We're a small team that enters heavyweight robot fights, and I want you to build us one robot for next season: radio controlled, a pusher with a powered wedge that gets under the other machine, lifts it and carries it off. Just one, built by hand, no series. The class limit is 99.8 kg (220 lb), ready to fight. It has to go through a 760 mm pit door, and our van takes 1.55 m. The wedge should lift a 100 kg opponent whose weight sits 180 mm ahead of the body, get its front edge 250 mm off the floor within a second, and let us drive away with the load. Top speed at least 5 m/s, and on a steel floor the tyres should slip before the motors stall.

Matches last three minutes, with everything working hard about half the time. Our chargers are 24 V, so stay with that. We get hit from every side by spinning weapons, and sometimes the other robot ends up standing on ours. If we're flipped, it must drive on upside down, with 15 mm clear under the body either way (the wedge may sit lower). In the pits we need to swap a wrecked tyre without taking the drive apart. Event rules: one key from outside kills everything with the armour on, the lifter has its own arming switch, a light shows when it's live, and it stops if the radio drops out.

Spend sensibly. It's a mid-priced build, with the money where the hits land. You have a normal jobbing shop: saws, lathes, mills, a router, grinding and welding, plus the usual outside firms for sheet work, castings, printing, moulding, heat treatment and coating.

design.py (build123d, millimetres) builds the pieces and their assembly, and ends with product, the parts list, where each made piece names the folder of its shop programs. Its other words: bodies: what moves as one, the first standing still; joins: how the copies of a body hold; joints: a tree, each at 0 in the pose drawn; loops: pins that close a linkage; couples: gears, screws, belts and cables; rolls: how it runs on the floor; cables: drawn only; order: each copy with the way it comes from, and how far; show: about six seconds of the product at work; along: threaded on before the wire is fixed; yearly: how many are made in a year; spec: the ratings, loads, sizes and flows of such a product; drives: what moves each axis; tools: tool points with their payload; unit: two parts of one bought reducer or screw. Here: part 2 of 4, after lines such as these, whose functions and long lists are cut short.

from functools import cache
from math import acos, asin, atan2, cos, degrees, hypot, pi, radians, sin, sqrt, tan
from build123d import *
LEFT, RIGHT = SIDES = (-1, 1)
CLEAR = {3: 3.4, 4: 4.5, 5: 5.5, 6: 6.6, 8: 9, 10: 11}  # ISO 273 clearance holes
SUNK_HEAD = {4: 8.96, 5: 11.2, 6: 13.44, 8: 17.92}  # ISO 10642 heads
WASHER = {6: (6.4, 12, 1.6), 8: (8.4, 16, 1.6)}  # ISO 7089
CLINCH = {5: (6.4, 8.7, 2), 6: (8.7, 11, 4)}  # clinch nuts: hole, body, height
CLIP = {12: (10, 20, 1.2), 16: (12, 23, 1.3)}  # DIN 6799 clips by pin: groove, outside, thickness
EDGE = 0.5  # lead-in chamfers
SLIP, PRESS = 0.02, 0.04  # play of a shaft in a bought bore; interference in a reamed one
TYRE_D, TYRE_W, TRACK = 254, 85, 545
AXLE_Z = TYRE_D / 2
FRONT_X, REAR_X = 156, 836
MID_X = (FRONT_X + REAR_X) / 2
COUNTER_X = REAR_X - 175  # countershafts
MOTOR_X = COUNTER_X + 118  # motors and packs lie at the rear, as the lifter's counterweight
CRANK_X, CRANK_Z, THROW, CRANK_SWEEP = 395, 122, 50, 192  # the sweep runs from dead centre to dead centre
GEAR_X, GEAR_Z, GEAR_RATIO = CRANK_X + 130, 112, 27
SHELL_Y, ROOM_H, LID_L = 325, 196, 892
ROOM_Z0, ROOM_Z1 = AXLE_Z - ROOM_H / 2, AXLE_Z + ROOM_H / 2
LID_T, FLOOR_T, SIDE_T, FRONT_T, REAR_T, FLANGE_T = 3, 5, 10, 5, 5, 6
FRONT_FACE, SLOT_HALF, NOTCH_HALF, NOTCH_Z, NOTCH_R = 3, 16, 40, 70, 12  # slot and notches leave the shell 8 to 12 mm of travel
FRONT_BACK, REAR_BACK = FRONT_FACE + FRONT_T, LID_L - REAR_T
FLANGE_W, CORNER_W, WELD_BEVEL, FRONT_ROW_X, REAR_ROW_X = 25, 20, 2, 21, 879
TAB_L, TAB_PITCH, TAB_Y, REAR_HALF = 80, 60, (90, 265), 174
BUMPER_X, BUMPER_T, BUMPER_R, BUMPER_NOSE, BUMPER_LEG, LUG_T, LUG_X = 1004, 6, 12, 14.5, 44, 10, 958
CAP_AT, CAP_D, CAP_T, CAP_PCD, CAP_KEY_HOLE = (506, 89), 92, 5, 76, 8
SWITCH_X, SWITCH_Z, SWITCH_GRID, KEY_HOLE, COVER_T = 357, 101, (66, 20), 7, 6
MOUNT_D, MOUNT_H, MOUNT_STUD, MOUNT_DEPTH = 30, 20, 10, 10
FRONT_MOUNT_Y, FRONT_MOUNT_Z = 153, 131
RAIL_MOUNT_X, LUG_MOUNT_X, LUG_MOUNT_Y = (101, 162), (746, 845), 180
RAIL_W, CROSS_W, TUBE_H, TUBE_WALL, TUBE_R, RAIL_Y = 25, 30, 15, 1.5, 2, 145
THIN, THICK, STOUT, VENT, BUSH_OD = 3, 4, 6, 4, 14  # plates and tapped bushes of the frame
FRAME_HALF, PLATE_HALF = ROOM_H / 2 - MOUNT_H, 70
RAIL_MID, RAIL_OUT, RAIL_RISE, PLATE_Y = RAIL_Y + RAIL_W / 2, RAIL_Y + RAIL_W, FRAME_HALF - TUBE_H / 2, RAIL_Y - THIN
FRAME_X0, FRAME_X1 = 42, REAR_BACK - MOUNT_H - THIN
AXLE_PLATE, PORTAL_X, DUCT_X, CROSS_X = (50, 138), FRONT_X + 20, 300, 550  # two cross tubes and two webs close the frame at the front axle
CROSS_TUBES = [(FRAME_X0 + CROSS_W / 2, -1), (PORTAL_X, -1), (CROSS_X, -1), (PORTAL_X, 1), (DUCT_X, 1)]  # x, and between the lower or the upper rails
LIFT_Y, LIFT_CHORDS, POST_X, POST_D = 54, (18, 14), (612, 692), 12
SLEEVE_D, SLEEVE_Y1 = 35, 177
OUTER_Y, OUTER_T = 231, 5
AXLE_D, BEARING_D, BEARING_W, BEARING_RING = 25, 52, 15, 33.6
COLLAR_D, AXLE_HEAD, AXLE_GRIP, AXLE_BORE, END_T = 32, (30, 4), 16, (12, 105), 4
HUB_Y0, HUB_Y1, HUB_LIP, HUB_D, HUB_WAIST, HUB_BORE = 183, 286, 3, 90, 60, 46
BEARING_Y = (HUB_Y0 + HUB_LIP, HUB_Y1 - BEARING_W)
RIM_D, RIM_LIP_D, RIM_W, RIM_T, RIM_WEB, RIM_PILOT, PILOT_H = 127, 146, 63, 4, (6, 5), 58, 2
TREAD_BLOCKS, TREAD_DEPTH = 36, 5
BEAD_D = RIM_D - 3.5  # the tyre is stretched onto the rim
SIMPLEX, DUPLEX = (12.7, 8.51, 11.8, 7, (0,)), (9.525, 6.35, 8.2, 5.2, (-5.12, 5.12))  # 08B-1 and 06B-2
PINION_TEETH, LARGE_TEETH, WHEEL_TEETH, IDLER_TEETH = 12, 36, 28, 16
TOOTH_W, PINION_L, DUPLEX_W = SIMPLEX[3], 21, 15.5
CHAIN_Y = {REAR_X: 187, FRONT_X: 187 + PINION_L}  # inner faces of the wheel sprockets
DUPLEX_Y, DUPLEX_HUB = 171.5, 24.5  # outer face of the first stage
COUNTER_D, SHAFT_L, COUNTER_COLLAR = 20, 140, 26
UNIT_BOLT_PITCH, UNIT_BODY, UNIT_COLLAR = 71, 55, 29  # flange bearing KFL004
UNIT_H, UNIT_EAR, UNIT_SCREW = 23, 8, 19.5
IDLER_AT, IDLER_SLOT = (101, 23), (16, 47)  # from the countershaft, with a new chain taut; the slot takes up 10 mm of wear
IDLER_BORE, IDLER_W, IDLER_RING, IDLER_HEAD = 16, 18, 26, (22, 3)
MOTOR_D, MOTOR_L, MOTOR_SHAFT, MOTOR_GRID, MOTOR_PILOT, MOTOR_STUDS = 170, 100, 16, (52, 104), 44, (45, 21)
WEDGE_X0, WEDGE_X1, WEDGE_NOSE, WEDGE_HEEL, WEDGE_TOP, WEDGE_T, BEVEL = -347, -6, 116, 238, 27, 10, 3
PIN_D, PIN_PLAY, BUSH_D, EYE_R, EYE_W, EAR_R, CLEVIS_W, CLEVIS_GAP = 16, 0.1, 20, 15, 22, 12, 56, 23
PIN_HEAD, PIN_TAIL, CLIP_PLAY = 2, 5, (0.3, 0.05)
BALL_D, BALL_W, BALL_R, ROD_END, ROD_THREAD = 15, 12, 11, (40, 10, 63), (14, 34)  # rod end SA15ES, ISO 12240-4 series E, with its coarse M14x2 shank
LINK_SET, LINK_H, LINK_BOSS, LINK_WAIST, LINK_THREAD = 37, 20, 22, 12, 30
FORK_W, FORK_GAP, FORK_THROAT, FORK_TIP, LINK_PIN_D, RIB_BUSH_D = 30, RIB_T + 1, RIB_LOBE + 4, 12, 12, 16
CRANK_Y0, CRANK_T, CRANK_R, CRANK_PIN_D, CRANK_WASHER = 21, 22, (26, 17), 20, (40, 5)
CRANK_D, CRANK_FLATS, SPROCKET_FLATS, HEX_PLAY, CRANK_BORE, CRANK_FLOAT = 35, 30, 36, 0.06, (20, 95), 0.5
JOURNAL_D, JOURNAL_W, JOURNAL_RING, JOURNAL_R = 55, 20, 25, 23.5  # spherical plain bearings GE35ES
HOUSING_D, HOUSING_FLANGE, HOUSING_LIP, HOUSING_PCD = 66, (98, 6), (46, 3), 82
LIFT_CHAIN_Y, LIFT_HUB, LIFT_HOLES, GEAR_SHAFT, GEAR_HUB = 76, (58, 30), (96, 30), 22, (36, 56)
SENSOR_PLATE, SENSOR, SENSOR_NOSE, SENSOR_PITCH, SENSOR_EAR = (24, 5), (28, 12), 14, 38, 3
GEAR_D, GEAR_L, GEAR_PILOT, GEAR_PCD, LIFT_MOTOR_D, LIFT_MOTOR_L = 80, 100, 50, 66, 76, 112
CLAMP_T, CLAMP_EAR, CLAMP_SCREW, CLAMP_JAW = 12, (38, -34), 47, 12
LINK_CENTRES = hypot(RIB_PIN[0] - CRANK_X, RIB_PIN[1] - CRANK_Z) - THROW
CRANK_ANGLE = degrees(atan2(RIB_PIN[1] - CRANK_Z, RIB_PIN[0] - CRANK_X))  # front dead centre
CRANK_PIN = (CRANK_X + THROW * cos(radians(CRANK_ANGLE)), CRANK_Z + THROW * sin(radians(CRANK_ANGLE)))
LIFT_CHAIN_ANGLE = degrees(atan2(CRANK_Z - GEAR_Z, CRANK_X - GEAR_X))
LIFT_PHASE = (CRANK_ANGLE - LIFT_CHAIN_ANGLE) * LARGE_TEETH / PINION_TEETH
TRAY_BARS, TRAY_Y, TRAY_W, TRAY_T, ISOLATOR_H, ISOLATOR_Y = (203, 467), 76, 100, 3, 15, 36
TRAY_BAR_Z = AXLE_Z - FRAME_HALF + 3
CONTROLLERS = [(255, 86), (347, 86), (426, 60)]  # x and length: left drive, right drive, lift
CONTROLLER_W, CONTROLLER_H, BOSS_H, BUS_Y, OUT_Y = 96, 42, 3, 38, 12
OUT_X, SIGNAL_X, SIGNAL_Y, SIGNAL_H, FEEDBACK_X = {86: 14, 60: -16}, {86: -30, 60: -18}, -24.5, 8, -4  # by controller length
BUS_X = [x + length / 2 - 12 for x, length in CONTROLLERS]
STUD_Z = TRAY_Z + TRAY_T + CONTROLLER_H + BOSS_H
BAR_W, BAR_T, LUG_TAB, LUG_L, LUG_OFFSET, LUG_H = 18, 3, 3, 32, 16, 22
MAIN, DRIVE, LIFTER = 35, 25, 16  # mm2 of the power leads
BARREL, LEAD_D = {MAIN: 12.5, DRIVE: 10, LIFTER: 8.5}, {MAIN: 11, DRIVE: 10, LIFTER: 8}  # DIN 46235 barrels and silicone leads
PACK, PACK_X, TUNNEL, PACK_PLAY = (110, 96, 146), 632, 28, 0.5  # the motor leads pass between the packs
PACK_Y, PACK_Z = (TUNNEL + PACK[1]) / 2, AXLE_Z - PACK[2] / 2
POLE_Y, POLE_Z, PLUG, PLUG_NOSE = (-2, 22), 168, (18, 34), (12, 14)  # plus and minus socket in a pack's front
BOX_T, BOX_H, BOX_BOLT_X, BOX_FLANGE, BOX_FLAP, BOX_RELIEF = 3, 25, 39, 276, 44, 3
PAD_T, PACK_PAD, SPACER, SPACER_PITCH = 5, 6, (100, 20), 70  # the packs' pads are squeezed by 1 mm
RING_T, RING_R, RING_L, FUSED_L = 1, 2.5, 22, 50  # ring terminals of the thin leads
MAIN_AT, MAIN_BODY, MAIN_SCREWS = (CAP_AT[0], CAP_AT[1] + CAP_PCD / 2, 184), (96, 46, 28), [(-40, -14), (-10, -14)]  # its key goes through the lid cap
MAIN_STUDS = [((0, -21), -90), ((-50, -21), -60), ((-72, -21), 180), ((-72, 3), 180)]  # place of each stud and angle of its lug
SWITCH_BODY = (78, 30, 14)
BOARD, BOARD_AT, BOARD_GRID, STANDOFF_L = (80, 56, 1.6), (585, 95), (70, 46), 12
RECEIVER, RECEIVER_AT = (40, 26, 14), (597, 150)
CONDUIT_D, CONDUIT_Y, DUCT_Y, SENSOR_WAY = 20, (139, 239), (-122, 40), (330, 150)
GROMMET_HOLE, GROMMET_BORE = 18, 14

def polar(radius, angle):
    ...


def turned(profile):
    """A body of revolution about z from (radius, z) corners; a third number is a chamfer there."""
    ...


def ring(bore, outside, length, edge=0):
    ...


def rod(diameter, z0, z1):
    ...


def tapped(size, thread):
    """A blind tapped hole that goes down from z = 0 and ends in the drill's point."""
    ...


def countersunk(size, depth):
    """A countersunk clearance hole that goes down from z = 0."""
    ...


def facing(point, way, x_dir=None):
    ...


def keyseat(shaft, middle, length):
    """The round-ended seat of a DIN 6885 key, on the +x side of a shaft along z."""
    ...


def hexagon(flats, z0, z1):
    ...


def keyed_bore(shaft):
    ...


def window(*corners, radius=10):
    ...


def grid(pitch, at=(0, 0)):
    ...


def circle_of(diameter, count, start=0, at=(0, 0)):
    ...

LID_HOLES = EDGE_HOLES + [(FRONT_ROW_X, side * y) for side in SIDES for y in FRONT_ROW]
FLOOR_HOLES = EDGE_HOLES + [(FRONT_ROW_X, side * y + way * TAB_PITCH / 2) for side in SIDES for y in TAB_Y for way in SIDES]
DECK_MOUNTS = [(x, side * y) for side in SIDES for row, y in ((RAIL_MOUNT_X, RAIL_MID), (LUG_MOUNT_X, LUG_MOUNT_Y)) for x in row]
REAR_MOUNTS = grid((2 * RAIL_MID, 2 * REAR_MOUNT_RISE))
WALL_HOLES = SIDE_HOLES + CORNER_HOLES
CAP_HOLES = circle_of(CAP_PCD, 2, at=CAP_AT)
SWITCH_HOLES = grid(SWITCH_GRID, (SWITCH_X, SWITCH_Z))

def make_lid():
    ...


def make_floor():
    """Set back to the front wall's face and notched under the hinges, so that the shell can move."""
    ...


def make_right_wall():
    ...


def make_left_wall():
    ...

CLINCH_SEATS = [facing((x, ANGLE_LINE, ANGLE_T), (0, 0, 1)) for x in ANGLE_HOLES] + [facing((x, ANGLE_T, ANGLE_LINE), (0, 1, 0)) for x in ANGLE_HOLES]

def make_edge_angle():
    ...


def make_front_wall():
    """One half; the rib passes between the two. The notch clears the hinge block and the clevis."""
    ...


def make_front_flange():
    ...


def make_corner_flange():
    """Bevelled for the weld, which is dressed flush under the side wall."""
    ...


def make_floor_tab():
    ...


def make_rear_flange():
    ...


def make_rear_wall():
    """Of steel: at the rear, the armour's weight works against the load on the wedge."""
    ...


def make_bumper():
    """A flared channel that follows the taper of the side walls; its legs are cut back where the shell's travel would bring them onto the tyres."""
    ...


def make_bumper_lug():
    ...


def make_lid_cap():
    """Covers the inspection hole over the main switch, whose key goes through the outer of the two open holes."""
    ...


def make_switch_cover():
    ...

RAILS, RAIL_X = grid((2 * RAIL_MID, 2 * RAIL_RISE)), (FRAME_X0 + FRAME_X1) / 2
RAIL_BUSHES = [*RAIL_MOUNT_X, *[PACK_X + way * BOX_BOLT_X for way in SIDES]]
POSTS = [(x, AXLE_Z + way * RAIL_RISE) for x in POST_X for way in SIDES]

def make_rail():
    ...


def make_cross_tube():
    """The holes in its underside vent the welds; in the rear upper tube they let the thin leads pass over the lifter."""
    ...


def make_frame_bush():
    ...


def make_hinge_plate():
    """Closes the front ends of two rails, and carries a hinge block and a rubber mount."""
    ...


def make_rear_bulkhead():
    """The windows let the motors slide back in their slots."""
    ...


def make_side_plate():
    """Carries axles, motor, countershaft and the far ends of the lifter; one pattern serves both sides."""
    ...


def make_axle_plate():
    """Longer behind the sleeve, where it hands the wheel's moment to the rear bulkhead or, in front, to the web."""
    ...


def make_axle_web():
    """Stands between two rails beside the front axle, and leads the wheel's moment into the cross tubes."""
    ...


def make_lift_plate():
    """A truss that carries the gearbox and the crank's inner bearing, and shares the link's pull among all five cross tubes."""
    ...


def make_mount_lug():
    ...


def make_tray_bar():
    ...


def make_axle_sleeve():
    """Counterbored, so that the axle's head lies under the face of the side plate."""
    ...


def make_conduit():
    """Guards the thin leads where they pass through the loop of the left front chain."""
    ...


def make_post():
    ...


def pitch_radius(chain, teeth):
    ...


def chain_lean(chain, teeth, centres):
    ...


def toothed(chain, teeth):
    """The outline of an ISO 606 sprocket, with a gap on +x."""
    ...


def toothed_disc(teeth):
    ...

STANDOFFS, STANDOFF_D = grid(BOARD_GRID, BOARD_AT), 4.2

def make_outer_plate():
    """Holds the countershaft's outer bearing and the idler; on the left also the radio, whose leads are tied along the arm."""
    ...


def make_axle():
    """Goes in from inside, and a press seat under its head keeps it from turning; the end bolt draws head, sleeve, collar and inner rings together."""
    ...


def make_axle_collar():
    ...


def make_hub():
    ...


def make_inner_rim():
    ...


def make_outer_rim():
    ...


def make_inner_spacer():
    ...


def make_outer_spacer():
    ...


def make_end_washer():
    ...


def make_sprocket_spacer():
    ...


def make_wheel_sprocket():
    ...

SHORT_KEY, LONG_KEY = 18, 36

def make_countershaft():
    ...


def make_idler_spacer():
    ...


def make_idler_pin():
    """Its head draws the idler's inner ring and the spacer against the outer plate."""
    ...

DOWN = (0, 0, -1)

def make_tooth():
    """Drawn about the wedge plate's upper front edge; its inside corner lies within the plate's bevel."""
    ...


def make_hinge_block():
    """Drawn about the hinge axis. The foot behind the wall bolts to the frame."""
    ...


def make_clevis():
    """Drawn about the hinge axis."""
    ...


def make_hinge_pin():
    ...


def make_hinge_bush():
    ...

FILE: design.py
def make_crank_housing():
    """z = 0 lies on the plate; the bearing is pressed in against the lip."""
    (flange, top), (lip, wall), spigot, seat = HOUSING_FLANGE, HOUSING_LIP, HOUSING_D / 2 - 0.1, (JOURNAL_D - SLIP) / 2
    end = top - wall - JOURNAL_W
    with BuildPart() as housing:
        add(turned([(seat, end, EDGE), (spigot, end, EDGE), (spigot, 0), (flange / 2, 0), (flange / 2, top, EDGE), (lip / 2, top, EDGE), (lip / 2, top - wall), (seat, top - wall)]))
        with Locations(*[(x, y, top) for x, y in circle_of(HOUSING_PCD, 4)]):
            add(countersunk(5, top), mode=Mode.SUBTRACT)
    return housing.part


def make_crank():
    """The arm points to +x."""
    tangent = degrees(acos((CRANK_R[0] - CRANK_R[1]) / THROW))
    boss, tip = polar(CRANK_R[0], tangent), Vector(THROW, 0) + Vector(polar(CRANK_R[1], tangent))
    with BuildPart() as crank:
        with BuildSketch():
            with BuildLine():
                ThreePointArc(boss, (-CRANK_R[0], 0), (boss[0], -boss[1]))
                Line((boss[0], -boss[1]), (tip.X, -tip.Y))
                ThreePointArc((tip.X, -tip.Y), (THROW + CRANK_R[1], 0), tip)
                Line(tip, boss)
            make_face()
        extrude(amount=CRANK_T, dir=(0, 0, 1))
        add(hexagon(CRANK_FLATS + HEX_PLAY, 0, CRANK_T), mode=Mode.SUBTRACT)
        with Locations((THROW, 0)):
            Hole(CRANK_PIN_D / 2)
    return crank.part


def make_crank_washer():
    with BuildPart() as disc:
        add(turned([(0, 0), (CRANK_WASHER[0] / 2, 0), (CRANK_WASHER[0] / 2, CRANK_WASHER[1], EDGE), (0, CRANK_WASHER[1])]))
        with Locations((0, 0, CRANK_WASHER[1])):
            add(countersunk(8, CRANK_WASHER[1]), mode=Mode.SUBTRACT)
    return disc.part


PIN_SHOULDER, PIN_THREAD = CRANK_T + CRANK_Y0 - BALL_W / 2, 12
CRANK_PIN_L = PIN_SHOULDER + BALL_W - EDGE


def make_crank_pin():
    """Pressed through the crank up to its head; a screw clamps the rod end's ball on the shoulder."""
    shank, seat = (CRANK_PIN_D + PRESS) / 2, (BALL_D - SLIP) / 2
    with BuildPart() as pin:
        add(turned([(0, -PIN_HEAD), (CRANK_PIN_D / 2 + PIN_HEAD, -PIN_HEAD, EDGE), (CRANK_PIN_D / 2 + PIN_HEAD, 0), (shank, 0), (shank, PIN_SHOULDER, 1), (seat, PIN_SHOULDER), (seat, CRANK_PIN_L, EDGE), (0, CRANK_PIN_L)]))
        with Locations((0, 0, CRANK_PIN_L)):
            add(tapped(6, PIN_THREAD), mode=Mode.SUBTRACT)
    return pin.part


def hub_screw_z(hub):
    return (TOOTH_W + hub[1]) / 2


def lift_sprocket(teeth, hub):
    """Teeth from z = 0, and a hub that is tapped M6 on +y."""
    with BuildPart() as sprocket:
        add(toothed_disc(teeth))
        add(turned([(0, 0), (hub[0] / 2, 0), (hub[0] / 2, hub[1], EDGE), (0, hub[1])]))
        with Locations(facing((0, 0, hub_screw_z(hub)), (0, 1, 0))):
            add(rod(6, 0, hub[0] / 2), mode=Mode.SUBTRACT)
    return sprocket.part


def make_crank_sprocket():
    with BuildPart() as sprocket:
        add(lift_sprocket(LARGE_TEETH, LIFT_HUB))
        add(hexagon(SPROCKET_FLATS + HEX_PLAY, 0, LIFT_HUB[1]), mode=Mode.SUBTRACT)
        with Locations(*circle_of(LIFT_HOLES[0], 6)):
            Hole(LIFT_HOLES[1] / 2)
    return sprocket.part


def make_lift_pinion():
    """The hub is as long as the gearbox's key."""
    with BuildPart() as pinion:
        add(lift_sprocket(PINION_TEETH, GEAR_HUB))
        extrude(keyed_bore(GEAR_SHAFT), amount=GEAR_HUB[1], mode=Mode.SUBTRACT)
    return pinion.part


LINK_L = LINK_CENTRES - LINK_SET


def make_link():
    """Tapped for the rod end at x = 0; its fork straddles the rib."""
    boss, waist, fork, gap, throat, tip = LINK_BOSS / 2, LINK_WAIST / 2, FORK_W / 2, FORK_GAP / 2, LINK_L - FORK_THROAT, LINK_L + FORK_TIP
    half = [(0, boss), (LINK_THREAD + 12, boss), (LINK_THREAD + 32, waist), (throat - 32, waist), (throat - 6, fork), (tip, fork), (tip, gap), (throat, gap)]
    with BuildPart() as link:
        extrude(window(*[(x, -y) for x, y in half], *reversed(half), radius=2), amount=LINK_H)
        with Locations(facing((LINK_L, 0, LINK_H / 2), (0, 1, 0))):
            Hole(LINK_PIN_D / 2)
        with Locations(facing((0, 0, LINK_H / 2), (-1, 0, 0))):
            add(tapped(ROD_THREAD[0], LINK_THREAD), mode=Mode.SUBTRACT)
    return link.part


def make_sensor_plate():
    """Bridges the outer crank housing."""
    with BuildPart() as plate:
        with BuildSketch():
            RectangleRounded(HOUSING_FLANGE[0] - 2, SENSOR_PLATE[0], 8)
        extrude(amount=SENSOR_PLATE[1])
        for size, points in ((SENSOR_NOSE + 0.4, [(0, 0)]), (3, circle_of(SENSOR_PITCH, 2)), (CLEAR[5], circle_of(HOUSING_PCD, 2))):
            with Locations(*points):
                Hole(size / 2)
    return plate.part


CLAMP_SLIT = 3


def make_motor_clamp():
    with BuildPart() as clamp:
        with BuildSketch():
            Circle(LIFT_MOTOR_D / 2 + 7)
            RectangleRounded(2 * (CLAMP_EAR[0] + 9), 9 - CLAMP_EAR[1], 9, align=(Align.CENTER, Align.MAX))
            Rectangle(2 * CLAMP_JAW, CLAMP_SCREW + 7, align=(Align.CENTER, Align.MIN))
            Circle(LIFT_MOTOR_D / 2, mode=Mode.SUBTRACT)
            Rectangle(CLAMP_SLIT, LIFT_MOTOR_D, align=(Align.CENTER, Align.MIN), mode=Mode.SUBTRACT)
        extrude(amount=CLAMP_T)
        with Locations(*[(way * CLAMP_EAR[0], CLAMP_EAR[1]) for way in SIDES]):
            Hole(CLEAR[6] / 2)
        with Locations(facing((0, CLAMP_SCREW + 1, CLAMP_T / 2), (1, 0, 0))):
            add(rod(CLEAR[5], -CLAMP_JAW, 0), mode=Mode.SUBTRACT)
            add(rod(5, 0, CLAMP_JAW), mode=Mode.SUBTRACT)
    return clamp.part


# ---------------------------------------------------------------- electrics

ISOLATORS = [(x, TRAY_Y + way * ISOLATOR_Y) for x in TRAY_BARS for way in SIDES]


def controller_feet(length, at=(0, 0)):
    return grid((length - 16, CONTROLLER_W - 40), at)


CONTROLLER_FEET = [foot for x, length in CONTROLLERS for foot in controller_feet(length, (x, TRAY_Y))]


def make_tray():
    with BuildPart() as tray:
        with BuildSketch():
            with Locations((sum(TRAY_BARS) / 2, TRAY_Y)):
                RectangleRounded(TRAY_BARS[1] - TRAY_BARS[0] + 18, TRAY_W, 6)
        extrude(amount=TRAY_T)
        with Locations(*ISOLATORS, *CONTROLLER_FEET):
            Hole(CLEAR[4] / 2)
    return tray.part


def make_bus_bar():
    """Insulated by its coat, which leaves only the lands round the holes bare."""
    with BuildPart() as bar:
        with BuildSketch():
            with Locations(((BUS_X[0] + BUS_X[-1]) / 2, 0)):
                SlotCenterToCenter(BUS_X[-1] - BUS_X[0], BAR_W)
        extrude(amount=BAR_T)
        with Locations(*[(x, 0) for x in BUS_X]):
            Hole(8.5 / 2)
    return bar.part


BOX_BASE = (PACK[0] + 2 * (PACK_PLAY - BOX_T), 2 * (PACK_Y + PACK_PLAY - BOX_T) + PACK[1])  # between the bends
BOX_BOLTS, SPACER_SCREWS = grid((2 * BOX_BOLT_X, 2 * RAIL_MID)), circle_of(SPACER_PITCH, 2)


def box_base():
    with BuildSketch() as base:
        RectangleRounded(BOX_BASE[0], 2 * RAIL_OUT, 6)
        with Locations(*[(0, side * RAIL_OUT) for side in SIDES]):
            Rectangle(BOX_FLAP + 2 * BOX_RELIEF, 2 * RAIL_OUT - BOX_BASE[1], mode=Mode.SUBTRACT)
        for size, points in ((CLEAR[8], BOX_BOLTS), (CLEAR[5], SPACER_SCREWS)):
            with Locations(*points):
                Circle(size / 2, mode=Mode.SUBTRACT)
    return base.sketch


def make_battery_box():
    """One half: bolted across the rails above or below the packs, it holds their ends on all four sides."""
    with BuildPart() as box:
        extrude(box_base(), amount=BOX_T)
        for turn in (0, 90, 180, 270):
            edge, width = (BOX_BASE[0] / 2, BOX_FLANGE) if turn % 180 == 0 else (BOX_BASE[1] / 2, BOX_FLAP)
            with BuildSketch(Plane.XZ.rotated((0, 0, turn))):
                with BuildLine():
                    RadiusArc((edge, 0), (edge + 2 * BOX_T, 2 * BOX_T), -2 * BOX_T)
                    Polyline((edge + 2 * BOX_T, 2 * BOX_T), (edge + 2 * BOX_T, BOX_H), (edge + BOX_T, BOX_H), (edge + BOX_T, 2 * BOX_T))
                    RadiusArc((edge + BOX_T, 2 * BOX_T), (edge, BOX_T), BOX_T)
                    Line((edge, BOX_T), (edge, 0))
                make_face()
            extrude(amount=width / 2, both=True)
    return box.part


def make_pack_spacer():
    with BuildPart() as spacer:
        Box(SPACER[0], TUNNEL - 2 * PACK_PLAY, SPACER[1])
        with Locations(*SPACER_SCREWS):
            Hole(5 / 2)
    return spacer.part


def make_battery_pad():
    with BuildPart() as pad:
        with BuildSketch():
            RectangleRounded(PACK[0] - 8, PACK[1] - 8, 5)
        extrude(amount=PACK_PAD)
    return pad.part


def make_receiver_pad():
    with BuildPart() as pad:
        with BuildSketch():
            RectangleRounded(RECEIVER[0] + 4, RECEIVER[1] + 4, 3)
        extrude(amount=PAD_T)
    return pad.part


def make_radio_board():
    with BuildPart() as board:
        with BuildSketch():
            Rectangle(*BOARD[:2])
        extrude(amount=BOARD[2])
        with Locations(*grid(BOARD_GRID)):
            Hole(3.2 / 2)
    return board.part


# ---------------------------------------------------------------- bought: fasteners

FLATS, HEX_HEAD = {5: 8, 6: 10, 8: 13, 10: 16, 14: 21}, {8: 5.3, 10: 6.4}


@cache
def screw(standard, size, length):
    r = size / 2
    shank = [(0, -length), (r, -length, min(0.6, 0.12 * size))]
    with BuildPart() as body:
        if standard == "ISO4017":
            add(turned(shank + [(r, 0), (0, 0)]))
            add(hexagon(FLATS[size], 0, HEX_HEAD[size]))
        else:
            wide = {"ISO7380": {4: 7.6, 5: 9.5, 6: 10.5, 8: 14}, "ISO4762": {3: 5.5, 5: 8.5, 6: 10, 8: 13}, "ISO7045": {3: 5.6}, "ISO10642": SUNK_HEAD, "ISO4026": {size: size}}[standard][size] / 2
            high = {"ISO7380": 0.55, "ISO4762": 1, "ISO7045": 0.8}.get(standard, 0) * size
            head = {"ISO7380": [(r, 0), (wide, 0), (wide, 0.15 * high), (0.9 * wide, 0.4 * high), (0.7 * wide, 0.75 * high), (0.4 * wide, high)],
                    "ISO10642": [(r, r - wide), (wide, 0)], "ISO4026": [(r, 0)]}.get(standard, [(r, 0), (wide, 0), (wide, high, 0.1 * size)])
            add(turned(shank + head + [(0, high)]))
            add(hexagon(size * (0.8 if standard == "ISO4762" else 0.55), high - 0.38 * size, high), mode=Mode.SUBTRACT)
    return body.part


@cache
def nut(standard, size):
    height, collar = {"ISO7040": {5: (4.7, 6.2), 6: (5.2, 7), 8: (6.8, 9.2)}, "ISO4035": {14: (7, 0)}}[standard][size]
    with BuildPart() as body:
        add(hexagon(FLATS[size], 0, height))
        if collar:
            add(turned([(0, height), (0.47 * FLATS[size], height), (0.4 * FLATS[size], collar), (0, collar)]))
        Hole(size / 2)
    return body.part


@cache
def washer(size):
    return ring(*WASHER[size])


@cache
def clinch_nut(size):
    hole, body, height = CLINCH[size]
    return turned([(size / 2, -0.9), (hole / 2, -0.9), (hole / 2, 0), (body / 2, 0), (body / 2, height), (size / 2, height)])


def e_clip(pin):
    groove, outside, thickness = CLIP[pin]
    with BuildPart() as clip:
        with BuildSketch():
            Circle(outside / 2)
            Circle(groove / 2, mode=Mode.SUBTRACT)
            Rectangle(outside, 0.87 * groove, align=(Align.MIN, Align.CENTER), mode=Mode.SUBTRACT)
        extrude(amount=thickness)
    return clip.part


@cache
def key(shaft, length):
    return keyseat(shaft, 0, length)


def make_rubber_mount():
    r = MOUNT_D / 2
    return turned([(4, 0), (r, 0), (r, 2), (r - 1, 4), (r - 1, MOUNT_H - 4), (r, MOUNT_H - 2), (r, MOUNT_H), (4, MOUNT_H), (4, MOUNT_H + MOUNT_STUD, 0.6),
                   (0, MOUNT_H + MOUNT_STUD), (0, MOUNT_DEPTH), (4, MOUNT_DEPTH)])


def make_isolator():
    return turned([(0, -6), (2, -6), (2, 0), (7.5, 0), (7.5, ISOLATOR_H), (2, ISOLATOR_H), (2, ISOLATOR_H - 6), (0, ISOLATOR_H - 6)])


def grommet(sheet):
    bore, hole, lip = GROMMET_BORE / 2, GROMMET_HOLE / 2, GROMMET_HOLE / 2 + 2.5
    return turned([(bore, -2, EDGE), (lip, -2, 1), (lip, 0), (hole, 0), (hole, sheet), (hole + 0.8, sheet), (hole - 0.5, sheet + 2), (bore, sheet + 2, EDGE)])


def make_conduit_grommet():
    bore, hole, lip = GROMMET_BORE / 2, GROMMET_HOLE / 2, GROMMET_HOLE / 2 + 2.5
    return turned([(bore, -2, EDGE), (lip, -2, 1), (lip, 0), (hole, 0), (hole, 8, EDGE), (bore, 8)])


# ---------------------------------------------------------------- bought: running gear

def tyre_section(crown):
    with BuildSketch() as section:
        with BuildLine():
            for way in SIDES:
                Polyline((BEAD_D / 2, 0), (BEAD_D / 2, way * RIM_W / 2), (RIM_LIP_D / 2 + 1, way * RIM_W / 2))
                ThreePointArc((RIM_LIP_D / 2 + 1, way * RIM_W / 2), (94, way * (TYRE_W / 2 - (AXLE_Z - crown) / 3)), (crown - 16, way * (crown - 90)))
            ThreePointArc((crown - 16, 90 - crown), (crown, 0), (crown - 16, crown - 90))
        make_face()
    return section.sketch


def make_tyre():
    """Foam-filled, with five staggered rows of blocks."""
    step = 360 / TREAD_BLOCKS
    with BuildPart() as tyre:
        with BuildSketch(Plane.XZ):
            add(tyre_section(AXLE_Z - TREAD_DEPTH))
        revolve(axis=Axis.Z)
        blocks = []
        for middle, width, shift in ((0, 14, 0), (-17, 13, 0.5), (17, 13, 0.5), (-36, 18, 0), (36, 18, 0)):
            with BuildSketch(Plane.XZ.rotated((0, 0, step * (shift - 0.35))), mode=Mode.PRIVATE) as row:
                add(tyre_section(AXLE_Z))
                with Locations((AXLE_Z, middle)):
                    Rectangle(50, width, mode=Mode.INTERSECT)
            block = revolve(row.sketch, axis=Axis.Z, revolution_arc=0.7 * step, mode=Mode.PRIVATE)
            blocks += [block.rotate(Axis.Z, k * step) for k in range(TREAD_BLOCKS)]
        add(blocks)
    return tyre.part


def chain_strand(chain, teeth, centres, idler=None):
    """The upper strand from a pinion at the origin to a wheel on +x: its slope at each, and its run, straight or over an idler."""
    small, large, middle = (pitch_radius(chain, count) for count in (PINION_TEETH, teeth, IDLER_TEETH))
    leave = meet = degrees(chain_lean(chain, teeth, centres))
    bend = []
    if idler:
        x, y = idler
        leave, meet = degrees(asin((middle - small) / hypot(x, y)) + atan2(y, x)), degrees(asin((large - middle) / hypot(centres - x, y)) - atan2(y, centres - x))
        bend = [Vector(idler) + Vector(polar(middle, 90 + leave + (meet - leave) * k / 4)) for k in range(5)]
    return leave, meet, Wire.make_polygon([Vector(polar(small, 90 + leave)), *bend, Vector(centres, 0) + Vector(polar(large, 90 + meet))], close=False)


def chain_pins(chain, teeth, centres, phase, idler):
    """Pins round the pinion, turned by phase, and the wheel."""
    lean, _, run = chain_strand(chain, teeth, centres)
    links = 2 * round((PINION_TEETH * (90 - lean) + teeth * (90 + lean)) / 360 + run.length / chain[0])
    pins = []
    for k in range(links):
        at = (k + phase * PINION_TEETH / 360) % links
        way, at = (1, links - at) if at > links / 2 else (-1, at)
        leave, meet, run = chain_strand(chain, teeth, centres, idler if way > 0 else None)
        free0, free1 = PINION_TEETH * (90 - leave) / 360, links / 2 - teeth * (90 + meet) / 360
        if at < free0:
            pin = Vector(polar(pitch_radius(chain, PINION_TEETH), 180 - at * 360 / PINION_TEETH))
        elif at < free1:
            pin = run @ ((at - free0) / (free1 - free0))
        else:
            pin = Vector(centres, 0) + Vector(polar(pitch_radius(chain, teeth), (links / 2 - at) * 360 / teeth))
        pins.append(Vector(pin.X, way * pin.Y))
    return pins


def roller_chain(chain, teeth, centres, phase=0, idler=None):
    _, roller, height, tooth, strands = chain
    pins, gap, plate = chain_pins(chain, teeth, centres, phase, idler), tooth / 2 + 0.4, 0.23 * chain[0]
    with BuildPart() as loop:
        with BuildSketch(mode=Mode.PRIVATE) as plates:
            with Locations(*pins):
                Circle(height / 2)
            with Locations(*[Location((a + b) / 2, degrees(atan2(b.Y - a.Y, b.X - a.X))) for a, b in zip(pins, pins[1:] + pins[:1])]):
                Rectangle(0.8 * chain[0], 0.7 * height)
        faces = [strands[0] - gap - plate, *[z + way * gap for z in strands for way in SIDES], strands[-1] + gap + plate]
        for z0, z1 in zip(faces[::2], faces[1::2]):
            extrude(Pos(0, 0, z0) * plates.sketch, amount=z1 - z0, dir=(0, 0, 1))
        with Locations(*pins):
            Cylinder(roller / 2, faces[-2] - faces[1] + plate)
    return loop.part


def hubbed_sprocket(chain, teeth, shaft, hub, length, holes=0):
    """Finished bore with a keyway on +x and an M6 set screw on +y; the teeth begin at z = 0."""
    width = DUPLEX_W if chain is DUPLEX else TOOTH_W
    with BuildPart() as sprocket:
        for strand in chain[4]:
            extrude(Pos(0, 0, width / 2 + strand - chain[3] / 2) * toothed(chain, teeth), amount=chain[3], dir=(0, 0, 1))
        add(rod(2 * pitch_radius(chain, teeth) - chain[2] - 2, 0, width))
        add(rod(hub, 0, length))
        extrude(keyed_bore(shaft), amount=length, mode=Mode.SUBTRACT)
        if holes:
            with PolarLocations(hub / 2 + holes / 2 + 2, 6):
                Hole(holes / 2)
        with Locations(facing((0, 0, (width + length) / 2 - 1), (0, 1, 0))):
            add(rod(6, 0, hub / 2), mode=Mode.SUBTRACT)
    return sprocket.part


SPROCKETS = {"Motor pinion": (DUPLEX, PINION_TEETH, MOTOR_SHAFT, 27, 26), "Counter sprocket": (DUPLEX, LARGE_TEETH, COUNTER_D, 40, DUPLEX_HUB, 24),
             "Chain pinion": (SIMPLEX, PINION_TEETH, COUNTER_D, 35, PINION_L)}


def set_screw_z(name):
    chain, _, _, _, length, *_ = SPROCKETS[name]
    return ((DUPLEX_W if chain is DUPLEX else TOOTH_W) + length) / 2 - 1


def make_idler():
    """The teeth and the outer ring of their ball bearing, about the chain's middle."""
    with BuildPart() as idler:
        extrude(toothed(SIMPLEX, IDLER_TEETH), amount=TOOTH_W / 2, both=True)
        Cylinder(40 / 2, 12)
        Hole(IDLER_RING / 2 + 0.1)
    return idler.part


def make_flange_housing():
    with BuildPart() as housing:
        extrude(window((-UNIT_BOLT_PITCH / 2 - 21, 0), (0, -UNIT_BODY / 2), (UNIT_BOLT_PITCH / 2 + 21, 0), (0, UNIT_BODY / 2), radius=9), amount=UNIT_EAR)
        with Locations(*circle_of(UNIT_BOLT_PITCH, 2)):
            add(rod(19, 0, UNIT_EAR))
        add(turned([(0, 0), (UNIT_BODY / 2 - 3, 0), (UNIT_BODY / 2 - 3, 15.5, 2), (0, 15.5)]))
        Hole(UNIT_COLLAR / 2 + 0.03)
        with Locations(*circle_of(UNIT_BOLT_PITCH, 2)):
            Hole(CLEAR[8] / 2)
    return housing.part


def make_flange_insert():
    with BuildPart() as insert:
        add(turned([(COUNTER_D / 2, 0.5), (UNIT_COLLAR / 2, 0.5), (UNIT_COLLAR / 2, UNIT_H), (COUNTER_D / 2, UNIT_H)]))
        with Locations(facing((0, 0, UNIT_SCREW), (0, 1, 0))):
            add(rod(5, 0, COUNTER_D), mode=Mode.SUBTRACT)
    return insert.part


MOTOR_KEY, MOTOR_NOSE = DUPLEX_Y - PLATE_Y - 13, 30
MOTOR_THREAD, TERMINAL = 14, 12  # depth of the tapped holes and of the M8 terminals


def make_motor_case():
    """Disc motor: the face is at z = 0, the terminals of the brush gear at the back."""
    r, bore = MOTOR_D / 2, MOTOR_SHAFT / 2 + 0.03
    with BuildPart() as case:
        add(turned([(bore, THIN), (MOTOR_PILOT / 2, THIN), (MOTOR_PILOT / 2, 0), (r, 0, 2), (r, -76, 4), (60, -76), (56, 2 - MOTOR_L), (0, 2 - MOTOR_L),
                    (0, -90), (bore, -90), (bore, -78), (24, -78), (24, -52), (r - 6, -52), (r - 6, -26), (bore, -26)]))
        with Locations(*[facing((*polar(r, angle), -39), (*polar(1, angle), 0), (0, 0, 1)) for angle in range(10, 360, 20)]):
            Box(20, 14, 2, mode=Mode.SUBTRACT)  # meshed cooling windows
        with Locations(*[(x, 0) for x in MOTOR_STUDS]):
            add(rod(16, -MOTOR_L, 2 - MOTOR_L))
            add(rod(8, -MOTOR_L, TERMINAL - MOTOR_L), mode=Mode.SUBTRACT)
        with Locations(*grid(MOTOR_GRID[::-1])):
            add(rod(8, -MOTOR_THREAD, 0), mode=Mode.SUBTRACT)
    return case.part


def make_motor_rotor():
    r, shaft = MOTOR_D / 2 - 8, MOTOR_SHAFT / 2
    with BuildPart() as rotor:
        add(turned([(0, -89), (shaft, -89), (shaft, -77), (22, -77), (22, -50), (r, -50), (r, -28), (shaft, -28), (shaft, MOTOR_NOSE, 1), (0, MOTOR_NOSE)]))
        add(keyseat(MOTOR_SHAFT, MOTOR_KEY, SHORT_KEY), mode=Mode.SUBTRACT)
    return rotor.part


GEAR_KEY, GEAR_NOSE, GEAR_THREAD = LIFT_CHAIN_Y + GEAR_HUB[1] / 2 - LIFT_Y, 82, 12
LIFT_LEADS, OUTLET = (14, -14), (16, 40)  # the leads' heights from the motor's axis; thickness and length of their outlets


def make_lift_case():
    """Gearbox and motor in one case; the face is at z = 0. The leads leave across the tail, which stays outside the side plate."""
    gear, motor, end, bore = GEAR_D / 2, LIFT_MOTOR_D / 2, -GEAR_L - LIFT_MOTOR_L, GEAR_SHAFT / 2 + 0.03
    with BuildPart() as case:
        add(turned([(bore, 3), (GEAR_PILOT / 2, 3, EDGE), (GEAR_PILOT / 2, 0), (gear, 0, 1), (gear, -GEAR_L, 1), (motor, -GEAR_L), (motor, end, 1), (0, end),
                    (0, end + 3), (6.03, end + 3), (6.03, end + 12), (27, end + 12), (27, -GEAR_L - 10), (6.03, -GEAR_L - 10), (6.03, -85), (32, -85), (32, -25), (bore, -25)]))
        with Locations(*circle_of(GEAR_PCD, 4, 45)):
            add(rod(6, -GEAR_THREAD, 0), mode=Mode.SUBTRACT)
        with Locations(*[(0, rise, end - OUTLET[0] / 2) for rise in LIFT_LEADS]):
            Box(OUTLET[1], OUTLET[0], OUTLET[0])
    return case.part


def make_lift_armature():
    end = -GEAR_L - LIFT_MOTOR_L
    return turned([(0, end + 4), (6, end + 4), (6, end + 13), (15, end + 13), (15, end + 35), (26, end + 35), (26, -GEAR_L - 11), (6, -GEAR_L - 11), (6, -70), (0, -70)])


def make_lift_output():
    with BuildPart() as output:
        add(turned([(0, -69), (7, -69), (7, -84), (31, -84), (31, -26), (GEAR_SHAFT / 2, -26), (GEAR_SHAFT / 2, GEAR_NOSE, 1), (0, GEAR_NOSE)]))
        add(keyseat(GEAR_SHAFT, GEAR_KEY, GEAR_HUB[1]), mode=Mode.SUBTRACT)
    return output.part


def make_rod_end():
    (eye, width, length), (size, threaded) = ROD_END, ROD_THREAD
    with BuildPart() as end:
        Cylinder(eye / 2, width)
        with Locations(facing((0, 0, 0), (1, 0, 0))):
            add(turned([(0, 15), (width / 2 - 0.5, 15), (size / 2, length - threaded), (size / 2, length, 1), (0, length)]))
        Sphere(BALL_R + 0.04, mode=Mode.SUBTRACT)
    return end.part


def bearing_ball(radius, width, bore):
    with BuildPart() as ball:
        Sphere(radius)
        Cylinder(2 * radius, width, mode=Mode.INTERSECT)
        Hole(bore / 2)
    return ball.part


def make_crank_bearing():
    with BuildPart() as race:
        Cylinder(JOURNAL_D / 2, JOURNAL_W)
        Sphere(JOURNAL_R + 0.04, mode=Mode.SUBTRACT)
    return race.part


# ---------------------------------------------------------------- bought: electrics

def controller_studs(length):
    return [(length / 2 - 12, way * BUS_Y) for way in SIDES] + [(OUT_X[length], way * OUT_Y) for way in SIDES]


def controller(length):
    with BuildPart() as unit:
        Box(length, CONTROLLER_W, CONTROLLER_H, align=(Align.CENTER, Align.CENTER, Align.MIN))
        with Locations(*[(0, way * CONTROLLER_W / 2, z) for way in SIDES for z in range(7, 36, 6)]):
            Box(length, 16, 3, mode=Mode.SUBTRACT)  # cooling fins
        with Locations(*[(x, y, CONTROLLER_H) for x, y in controller_studs(length)]):
            add(rod(16, 0, BOSS_H))
            add(rod(8, BOSS_H - TERMINAL, BOSS_H), mode=Mode.SUBTRACT)
        with Locations(*[(x, SIGNAL_Y, CONTROLLER_H + SIGNAL_H / 2) for x in [SIGNAL_X[length]] + [FEEDBACK_X] * (length < 80)]):
            Box(10, 5, SIGNAL_H)
        if length > 80:
            with BuildSketch(Plane.XY.offset(CONTROLLER_H)):  # fan
                with Locations((-20, 0)):
                    RectangleRounded(40, 40, 3)
                    with PolarLocations(13, 7):
                        SlotOverall(11, 7, rotation=30, mode=Mode.SUBTRACT)
            extrude(amount=10)
        with Locations(*controller_feet(length)):
            add(rod(4, 0, 8), mode=Mode.SUBTRACT)
    return unit.part


def make_battery():
    """Both poles lie at the bottom of keyed sockets, out of a finger's reach."""
    with BuildPart() as pack:
        with BuildSketch():
            RectangleRounded(*PACK[:2], 6)
        extrude(amount=PACK[2])
        with Locations(*[facing((-PACK[0] / 2, y, POLE_Z - PACK_Z), (1, 0, 0)) for y in POLE_Y]):
            add(rod(PLUG_NOSE[0], 0, PLUG_NOSE[1]), mode=Mode.SUBTRACT)
    return pack.part


def make_pack_plug():
    (body, length), (nose, depth) = PLUG, PLUG_NOSE
    return turned([(0, -depth), (nose / 2, -depth, 1), (nose / 2, 0), (body / 2, 0), (body / 2, length - 10), (body / 2 - 2, length), (0, length)])


def cable_lug(section, standing):
    with BuildPart() as lug:
        with BuildSketch():
            with Locations((LUG_OFFSET / 2, 0)):
                SlotCenterToCenter(LUG_OFFSET, 15)
        extrude(amount=LUG_TAB)
        with Locations(Pos(LUG_OFFSET, 0) if standing else facing((0, 0, BARREL[section] / 2 + 0.2), (1, 0, 0))):
            add(rod(BARREL[section], *((1, LUG_H) if standing else (12, LUG_L))))
        Hole(8.5 / 2)
    return lug.part


def make_terminal_cap():
    with BuildPart() as cap:
        add(turned([(0, 0), (9, 0), (9, HEX_HEAD[8] + 2, 1), (0, HEX_HEAD[8] + 2)]))
        add(hexagon(FLATS[8], 0, HEX_HEAD[8]), mode=Mode.SUBTRACT)
    return cap.part


def ring_terminal(length):
    """The long one has a blade fuse in line."""
    with BuildPart() as terminal:
        with BuildSketch():
            Circle(15 / 2)
            Rectangle(12, 2 * RING_R, align=(Align.MIN, Align.CENTER))
        extrude(amount=RING_T)
        with Locations(facing((0, 0, RING_R + 0.2), (1, 0, 0))):
            add(rod(2 * RING_R, 10, length))
        if length > RING_L:
            with Locations((RING_L, 0, 0.1)):
                Box(length - RING_L - 4, 12, 16, align=(Align.MIN, Align.CENTER, Align.MIN))
        Hole(8.5 / 2)
    return terminal.part

MAIN_BOSS, MAIN_BACK = 2, PLATE_Y - MAIN_AT[1]


def make_main_switch():
    """Drawn about the key's socket, in its top; one hex key closes both poles, one for each pack."""
    with BuildPart() as switch:
        with BuildSketch():
            with Locations((12, MAIN_BACK)):
                RectangleRounded(*MAIN_BODY[:2], 4, align=Align.MAX)
        extrude(amount=-MAIN_BODY[2])
        with Locations(*[at for at, _ in MAIN_STUDS]):
            add(rod(16, 0, MAIN_BOSS))
            add(rod(8, MAIN_BOSS - TERMINAL, MAIN_BOSS), mode=Mode.SUBTRACT)
        add(hexagon(5, -8, 0), mode=Mode.SUBTRACT)
        with Locations(*[facing((x, MAIN_BACK, z), (0, -1, 0)) for x, z in MAIN_SCREWS]):
            add(rod(6, 0, TERMINAL), mode=Mode.SUBTRACT)
    return switch.part


def make_arming_switch():
    """z = 0 lies on the wall; a hex key turns the contact screw."""
    with BuildPart() as switch:
        with BuildSketch():
            RectangleRounded(*SWITCH_BODY[:2], 4)
        extrude(amount=-SWITCH_BODY[2])
        add(hexagon(4, -8, 0), mode=Mode.SUBTRACT)
        with Locations(*grid(SWITCH_GRID)):
            add(rod(4, -10, 0), mode=Mode.SUBTRACT)
    return switch.part


def make_angle_sensor():
    """z = 0 lies on its plate; the nose looks at a magnet in the crankshaft's end."""
    with BuildPart() as sensor:
        with BuildSketch():
            SlotCenterToCenter(SENSOR_PITCH, 10)
        extrude(amount=SENSOR_EAR)
        add(turned([(0, -SENSOR_PLATE[1]), (SENSOR_NOSE / 2, -SENSOR_PLATE[1], EDGE), (SENSOR_NOSE / 2, 0), (SENSOR[0] / 2, 0), (SENSOR[0] / 2, SENSOR[1], 1), (0, SENSOR[1])]))
        with Locations(*circle_of(SENSOR_PITCH, 2)):
            Hole(CLEAR[3] / 2)
    return sensor.part


def make_receiver():
    with BuildPart() as receiver:
        with BuildSketch():
            RectangleRounded(*RECEIVER[:2], 3)
        extrude(amount=RECEIVER[2])
        with Locations((6 - RECEIVER[0] / 2, 0, RECEIVER[2])):
            Box(8, 20, 4, mode=Mode.SUBTRACT)
        with Locations(facing((0, 0, RECEIVER[2] - 4), (0, 1, 0))):
            add(rod(3, 0, 60))  # aerial
    return receiver.part


# ---------------------------------------------------------------- places

UP, REARWARD, FORWARD = (0, 0, 1), (1, 0, 0), (-1, 0, 0)
WHEELS = [(x, side) for x in (FRONT_X, REAR_X) for side in SIDES]
WHEEL_TURN = {FRONT_X: 16 * 360 / WHEEL_TEETH, REAR_X: 11 * 360 / WHEEL_TEETH}
SHAFT_TURN = {LEFT: 0, RIGHT: 180}
GEAR_TURN = LIFT_CHAIN_ANGLE + LIFT_PHASE
WEDGE_UNDER, FLOOR_UNDER, LID_TOP, SHELL_OUT = WEDGE_TOP - WEDGE_T, ROOM_Z0 - FLOOR_T, ROOM_Z1 + LID_T, SHELL_Y + SIDE_T
BOARD_Y = OUTER_Y + STANDOFF_L


def axial(side, x, y, z=AXLE_Z, turn=0, way=1):
    """On an axis across the robot, y from the middle: local z points outward (inward with way -1)."""
    across, up = polar(1, turn)
    return facing((x, side * y, z), (0, side * way, 0), (across, 0, up))


def upright(side, y, thickness, x=0, z=AXLE_Z):
    """A plate that stands lengthwise, its inner face y from the middle."""
    return facing((x, -y if side == LEFT else y + thickness, z), (0, -1, 0), REARWARD)


def crosswise(x, z=AXLE_Z):
    return facing((x, 0, z), REARWARD, (0, 1, 0))


def on_wheel(wheel, y, way=1):
    return axial(wheel[1], wheel[0], y, turn=WHEEL_TURN[wheel[0]], way=way)


def on_counter(side, y, way=1):
    return axial(side, COUNTER_X, y, turn=SHAFT_TURN[side], way=way)


def on_motor(side, y, way=1):
    return axial(side, MOTOR_X, y, turn=SHAFT_TURN[side], way=way)


def on_crank(y, way=1):
    return axial(LEFT, CRANK_X, y, CRANK_Z, CRANK_ANGLE, way)


def on_gear(y, turn=GEAR_TURN):
    return axial(LEFT, GEAR_X, y, GEAR_Z, turn)


def on_chain(x, side):
    """The middle plane of the chain to a wheel, seen from its pinion."""
    return axial(RIGHT, COUNTER_X, side * (CHAIN_Y[x] + TOOTH_W / 2), turn=180 * (x == FRONT_X))


def idler_turn():
    """Brings a gap of the idler under the nearest pin."""
    pin = min((pin - Vector(IDLER_AT) for pin in chain_pins(SIMPLEX, WHEEL_TEETH, COUNTER_X - FRONT_X, 0, IDLER_AT)), key=lambda reach: reach.length)
    return degrees(atan2(pin.Y, pin.X))


def set_screw(place, shaft, z, length):
    return place * facing((0, shaft / 2 + length, z), (0, 1, 0))


ANGLE_PLACES = [Pos(MID_X, y * SHELL_Y, AXLE_Z + z * ROOM_H / 2) * Rot(turn, 0, 0) for y, z, turn in ((-1, -1, 0), (1, -1, 90), (1, 1, 180), (-1, 1, 270))]
FLIP = Rot(180, 0, 0)
MOUNT_PLACES = ([facing((x, y, ROOM_Z0), UP) for x, y in DECK_MOUNTS] + [facing((x, y, ROOM_Z1), DOWN) for x, y in DECK_MOUNTS]
                + [facing((FRONT_BACK, side * FRONT_MOUNT_Y, FRONT_MOUNT_Z), REARWARD) for side in SIDES] + [facing((REAR_BACK, y, AXLE_Z + z), FORWARD) for y, z in REAR_MOUNTS])
FRONT_MOUNTS, END_MOUNTS = MOUNT_PLACES[-6:-4], MOUNT_PLACES[-6:]
BUSH_PLACES = [Pos(x, y, AXLE_Z + z - TUBE_H / 2) for y, z in RAILS for x in RAIL_BUSHES] + [place * Pos(0, 0, MOUNT_H) for place in END_MOUNTS]
COUNTER_UNITS = [(side, y, way, grip) for side in SIDES for y, way, grip in ((PLATE_Y, -1, THIN), (OUTER_Y + OUTER_T, 1, OUTER_T))]
COUNTER_HOUSINGS = [axial(side, COUNTER_X, y, turn=90, way=way) for side, y, way, _ in COUNTER_UNITS]
COUNTER_INSERTS = [axial(side, COUNTER_X, y, turn=60 + 90 * side * way, way=way) for side, y, way, _ in COUNTER_UNITS]
UNIT_BOLTS = [(place * Pos(x, y), unit[3]) for place, unit in zip(COUNTER_HOUSINGS, COUNTER_UNITS) for x, y in circle_of(UNIT_BOLT_PITCH, 2)]
PINION_PLACES = [on_counter(side, CHAIN_Y[x]) for side in SIDES for x in (FRONT_X, REAR_X)]
CRANK_HOUSINGS = [axial(LEFT, CRANK_X, LIFT_Y, CRANK_Z, way=-1), axial(LEFT, CRANK_X, RAIL_Y, CRANK_Z)]
HOUSING_SEATS = [(place * Pos(x, y), grip) for place, grip in zip(CRANK_HOUSINGS, (THICK, THIN)) for x, y in circle_of(HOUSING_PCD, 4)]
SENSOR_PLACE = CRANK_HOUSINGS[1] * Pos(0, 0, HOUSING_FLANGE[1] + SENSOR_PLATE[1])
ROD_PLACE = axial(LEFT, CRANK_PIN[0], 0, CRANK_PIN[1], CRANK_ANGLE)
BOX_PLACES = [Pos(PACK_X, 0, AXLE_Z - FRAME_HALF - BOX_T), Pos(PACK_X, 0, AXLE_Z + FRAME_HALF + BOX_T) * FLIP]
PLUS_PLUGS, MINUS_PLUGS = ([facing((PACK_X - PACK[0] / 2, side * PACK_Y + y, POLE_Z), FORWARD) for side in SIDES] for y in POLE_Y)
MINUS_STUDS, PLUS_STUDS = ([(x, TRAY_Y + way * BUS_Y, STUD_Z + BAR_T) for x in BUS_X] for way in SIDES)
OUT_STUDS = [(x + OUT_X[length], TRAY_Y + way * OUT_Y, STUD_Z) for x, length in CONTROLLERS for way in SIDES]

# Lugs; the end of each barrel is the end of a lead.
DRIVE_LUGS, LIFT_LUGS = [Pos(stud) for stud in OUT_STUDS[:4]], [Pos(stud) for stud in OUT_STUDS[4:]]
MOTOR_LUGS = [axial(side, MOTOR_X, PLATE_Y - MOTOR_L, AXLE_Z + rise, 180, -1) for side in SIDES for rise in MOTOR_STUDS]
SWITCH_LUGS = [Pos(MAIN_AT) * Location((*at, MAIN_BOSS), turn) for at, turn in MAIN_STUDS]
BUS_LUGS = [Location(stud, turn) for stud, turn in zip(PLUS_STUDS[:2] + MINUS_STUDS[1:], (0, 180, 180, 180))]
RADIO_RINGS = [BUS_LUGS[0] * Location((0, 0, LUG_TAB), 180), Location(MINUS_STUDS[0], 180)]  # plus and minus
CLOCKED = Rot(0, 0, 30)
TERMINAL_BOLTS = [place * CLOCKED for place in (RADIO_RINGS[1] * Pos(0, 0, RING_T), Pos(PLUS_STUDS[2]), *[lug * Pos(0, 0, LUG_TAB) for lug in DRIVE_LUGS + LIFT_LUGS + MOTOR_LUGS + SWITCH_LUGS])]
BUS_BOLTS = [place * CLOCKED for place in (RADIO_RINGS[0] * Pos(0, 0, RING_T), *[lug * Pos(0, 0, LUG_TAB) for lug in BUS_LUGS[1:]])]

if __name__ == "__main__":
    side_plate, axle_plate, axle_web, outer_plate, front_wall = make_side_plate(), make_axle_plate(), make_axle_web(), make_outer_plate(), make_front_wall()
    rail, cross_tube, frame_bush, mount_lug, tray_bar, sleeve, post = make_rail(), make_cross_tube(), make_frame_bush(), make_mount_lug(), make_tray_bar(), make_axle_sleeve(), make_post()
    edge_angle, front_flange, corner_flange, floor_tab, rear_flange = make_edge_angle(), make_front_flange(), make_corner_flange(), make_floor_tab(), make_rear_flange()
    hinge_plate, bumper_lug, mount, isolator = make_hinge_plate(), make_bumper_lug(), make_rubber_mount(), make_isolator()
    axle, axle_collar, hub, inner_rim, outer_rim, tyre, end_washer = make_axle(), make_axle_collar(), make_hub(), make_inner_rim(), make_outer_rim(), make_tyre(), make_end_washer()
    inner_spacer, outer_spacer, wheel_sprocket, sprocket_spacer = make_inner_spacer(), make_outer_spacer(), make_wheel_sprocket(), make_sprocket_spacer()
    inner_ring, outer_ring = ring(AXLE_D, BEARING_RING, BEARING_W), ring(BEARING_RING + 0.2, BEARING_D, BEARING_W, 0.3)
    motor_case, motor_rotor, countershaft, housing, insert = make_motor_case(), make_motor_rotor(), make_countershaft(), make_flange_housing(), make_flange_insert()
    idler, idler_ring, idler_pin, idler_spacer = make_idler(), ring(IDLER_BORE, IDLER_RING, IDLER_W), make_idler_pin(), make_idler_spacer()
    sprockets = {name: hubbed_sprocket(*sizes) for name, sizes in SPROCKETS.items()}
    front_chain, rear_chain = roller_chain(SIMPLEX, WHEEL_TEETH, COUNTER_X - FRONT_X, idler=IDLER_AT), roller_chain(SIMPLEX, WHEEL_TEETH, REAR_X - COUNTER_X)
    motor_chain, lift_chain = roller_chain(DUPLEX, LARGE_TEETH, MOTOR_X - COUNTER_X), roller_chain(SIMPLEX, LARGE_TEETH, hypot(CRANK_X - GEAR_X, CRANK_Z - GEAR_Z), LIFT_PHASE)
    crank_housing, crank_bearing, crank_ball = make_crank_housing(), make_crank_bearing(), bearing_ball(JOURNAL_R, JOURNAL_RING, CRANK_D)
    tooth, hinge_block, clevis, hinge_pin, bush, hinge_clip = make_tooth(), make_hinge_block(), make_clevis(), make_hinge_pin(), make_hinge_bush(), e_clip(PIN_D)
    battery, battery_box, battery_pad, pack_spacer, pack_plug = make_battery(), make_battery_box(), make_battery_pad(), make_pack_spacer(), make_pack_plug()
    drive_controller, bus_bar, terminal_cap = controller(CONTROLLERS[0][1]), make_bus_bar(), make_terminal_cap()
    bus_lug, switch_lug, upright_lug, straight_lug, lift_lug = (cable_lug(*kind) for kind in ((MAIN, True), (MAIN, False), (DRIVE, True), (DRIVE, False), (LIFTER, False)))
    cable_grommet, conduit_grommet, standoff = grommet(TUBE_WALL), make_conduit_grommet(), ring(3, STANDOFF_D, STANDOFF_L)
    thin_washer, wide_washer = WASHER[8][2], ring(6.4, 18, WASHER[6][2])
    clamp_place, switch_place = upright(RIGHT, RAIL_Y, CLAMP_T, GEAR_X, GEAR_Z), upright(LEFT, SHELL_Y, 0, SWITCH_X, SWITCH_Z)

    assembly = Compound(children=[
        # welded frame
        *[Pos(RAIL_X, y, AXLE_Z + z) * rail for y, z in RAILS],  # Rail
        *[place * frame_bush for place in BUSH_PLACES],  # Frame bush
        *[upright(side, PLATE_Y, THIN) * side_plate for side in SIDES],  # Side plate
        *[upright(side, RAIL_OUT, THICK, x) * axle_plate for x, side in WHEELS],  # Axle plate
        *[crosswise(PORTAL_X - THIN / 2) * Pos(side * RAIL_MID, 0) * axle_web for side in SIDES],  # Axle web
        *[axial(side, x, PLATE_Y) * sleeve for x, side in WHEELS],  # Axle sleeve
        *[Location((x, 0, AXLE_Z + way * RAIL_RISE), 90) * cross_tube for x, way in CROSS_TUBES],  # Cross tube
        *[place * hinge_plate for place in (facing((FRAME_X0, 0, AXLE_Z), FORWARD, (0, -1, 0)), crosswise(FRAME_X0 - STOUT))],  # Hinge plate
        crosswise(FRAME_X1) * make_rear_bulkhead(),  # Rear bulkhead-1
        upright(LEFT, LIFT_Y, THICK) * make_lift_plate(),  # Lift plate-1
        *[Pos(x, 0, TRAY_BAR_Z) * tray_bar for x in TRAY_BARS],  # Tray bar
        axial(LEFT, DUCT_X, CONDUIT_Y[0]) * make_conduit(),  # Conduit-1
        *[Location((x, side * RAIL_OUT, AXLE_Z + way * (FRAME_HALF - STOUT / 2) - STOUT / 2), 90 - 90 * side) * mount_lug for side in SIDES for way in SIDES for x in LUG_MOUNT_X],  # Mount lug
        *[axial(side, x, RAIL_OUT, z) * post for side in SIDES for x, z in POSTS],  # Post
        *[place * mount for place in MOUNT_PLACES],  # Rubber mount
        # shell
        Pos(0, 0, ROOM_Z1) * make_lid(),  # Lid-1
        Pos(0, 0, FLOOR_UNDER) * make_floor(),  # Floor-1
        upright(LEFT, SHELL_Y, SIDE_T) * make_left_wall(),  # Left wall-1
        upright(RIGHT, SHELL_Y, SIDE_T) * make_right_wall(),  # Right wall-1
        *[place * edge_angle for place in ANGLE_PLACES],  # Edge angle
        *[place * seat * clinch_nut(6) for place in ANGLE_PLACES for seat in CLINCH_SEATS],  # Clinch nut
        *[place * front_wall for place in (facing((FRONT_BACK, 0, AXLE_Z), FORWARD, (0, -1, 0)), crosswise(FRONT_FACE))],  # Front wall
        *[place * front_flange for place in (Pos(FRONT_BACK, 0, ROOM_Z1) * FLIP, Pos(FRONT_BACK, 0, ROOM_Z1 - FLANGE_T))],  # Front flange
        *[upright(side, SHELL_Y - FLANGE_T, FLANGE_T, FRONT_BACK) * corner_flange for side in SIDES],  # Corner flange
        *[Pos(FRONT_BACK, side * y, ROOM_Z0) * floor_tab for side in SIDES for y in TAB_Y],  # Floor tab
        crosswise(REAR_BACK) * make_rear_wall(),  # Rear wall-1
        *[Pos(REAR_BACK - FLANGE_W, 0, z) * rear_flange for z in (ROOM_Z0, ROOM_Z1 - FLANGE_T)],  # Rear flange
        facing((BUMPER_X, 0, AXLE_Z), FORWARD, UP) * make_bumper(),  # Bumper-1
        *[upright(side, SHELL_Y - LUG_T, LUG_T) * bumper_lug for side in SIDES],  # Bumper lug
        Pos(*CAP_AT, LID_TOP) * make_lid_cap(),  # Lid cap-1
        upright(LEFT, SHELL_OUT, COVER_T, SWITCH_X, SWITCH_Z) * make_switch_cover(),  # Switch cover-1
        *[Pos(x, y, LID_TOP) * screw("ISO7380", 6, 10) for x, y in LID_HOLES],  # Lid screw
        *[Pos(x, y, LID_TOP) * screw("ISO7380", 8, 12) for x, y in DECK_MOUNTS],  # Lid mount screw
        *[facing((x, y, FLOOR_UNDER), DOWN) * wide_washer for x, y in FLOOR_HOLES],  # Wide washer
        *[facing((x, y, FLOOR_UNDER - thin_washer), DOWN) * screw("ISO7380", 6, 16) for x, y in FLOOR_HOLES],  # Floor screw
        *[axial(side, x, SHELL_OUT, AXLE_Z + z) * washer(6) for side in SIDES for x, z in WALL_HOLES],  # Wall washer
        *[axial(side, x, SHELL_OUT + thin_washer, AXLE_Z + z) * screw("ISO7380", 6, 20) for side in SIDES for x, z in WALL_HOLES],  # Wall screw
        *[facing((x, y, ROOM_Z1), DOWN) * clinch_nut(5) for x, y in CAP_HOLES],  # Cap nut
        *[Pos(x, y, LID_TOP + CAP_T) * screw("ISO10642", 5, 12) for x, y in CAP_HOLES],  # Cap screw
        *[axial(LEFT, x, SHELL_OUT + COVER_T, z) * screw("ISO7380", 4, 25) for x, z in SWITCH_HOLES],  # Switch screw
        *[facing((x, y, FLOOR_UNDER), DOWN) * washer(8) for x, y in DECK_MOUNTS],  # Floor washer
        *[facing((x, y, FLOOR_UNDER - thin_washer), DOWN) * screw("ISO7380", 8, 16) for x, y in DECK_MOUNTS],  # Floor mount screw
        *[place * Pos(0, 0, -FRONT_T) * FLIP * screw("ISO7380", 8, 14) for place in FRONT_MOUNTS],  # Front mount screw
        *[place * Pos(0, 0, -REAR_T) * FLIP * screw("ISO7380", 8, 14) for place in END_MOUNTS[2:]],  # Rear mount screw
        # wheels
        *[axial(side, x, PLATE_Y + AXLE_HEAD[1]) * axle for x, side in WHEELS],  # Axle
        *[axial(side, x, SLEEVE_Y1) * axle_collar for x, side in WHEELS],  # Axle collar
        *[on_wheel(wheel, HUB_Y0) * hub for wheel in WHEELS],  # Hub
        *[on_wheel(wheel, y) * inner_ring for wheel in WHEELS for y in BEARING_Y],  # Wheel bearing inner
        *[on_wheel(wheel, y) * outer_ring for wheel in WHEELS for y in BEARING_Y],  # Wheel bearing outer
        *[on_wheel(wheel, BEARING_Y[0] + BEARING_W) * inner_spacer for wheel in WHEELS],  # Inner spacer
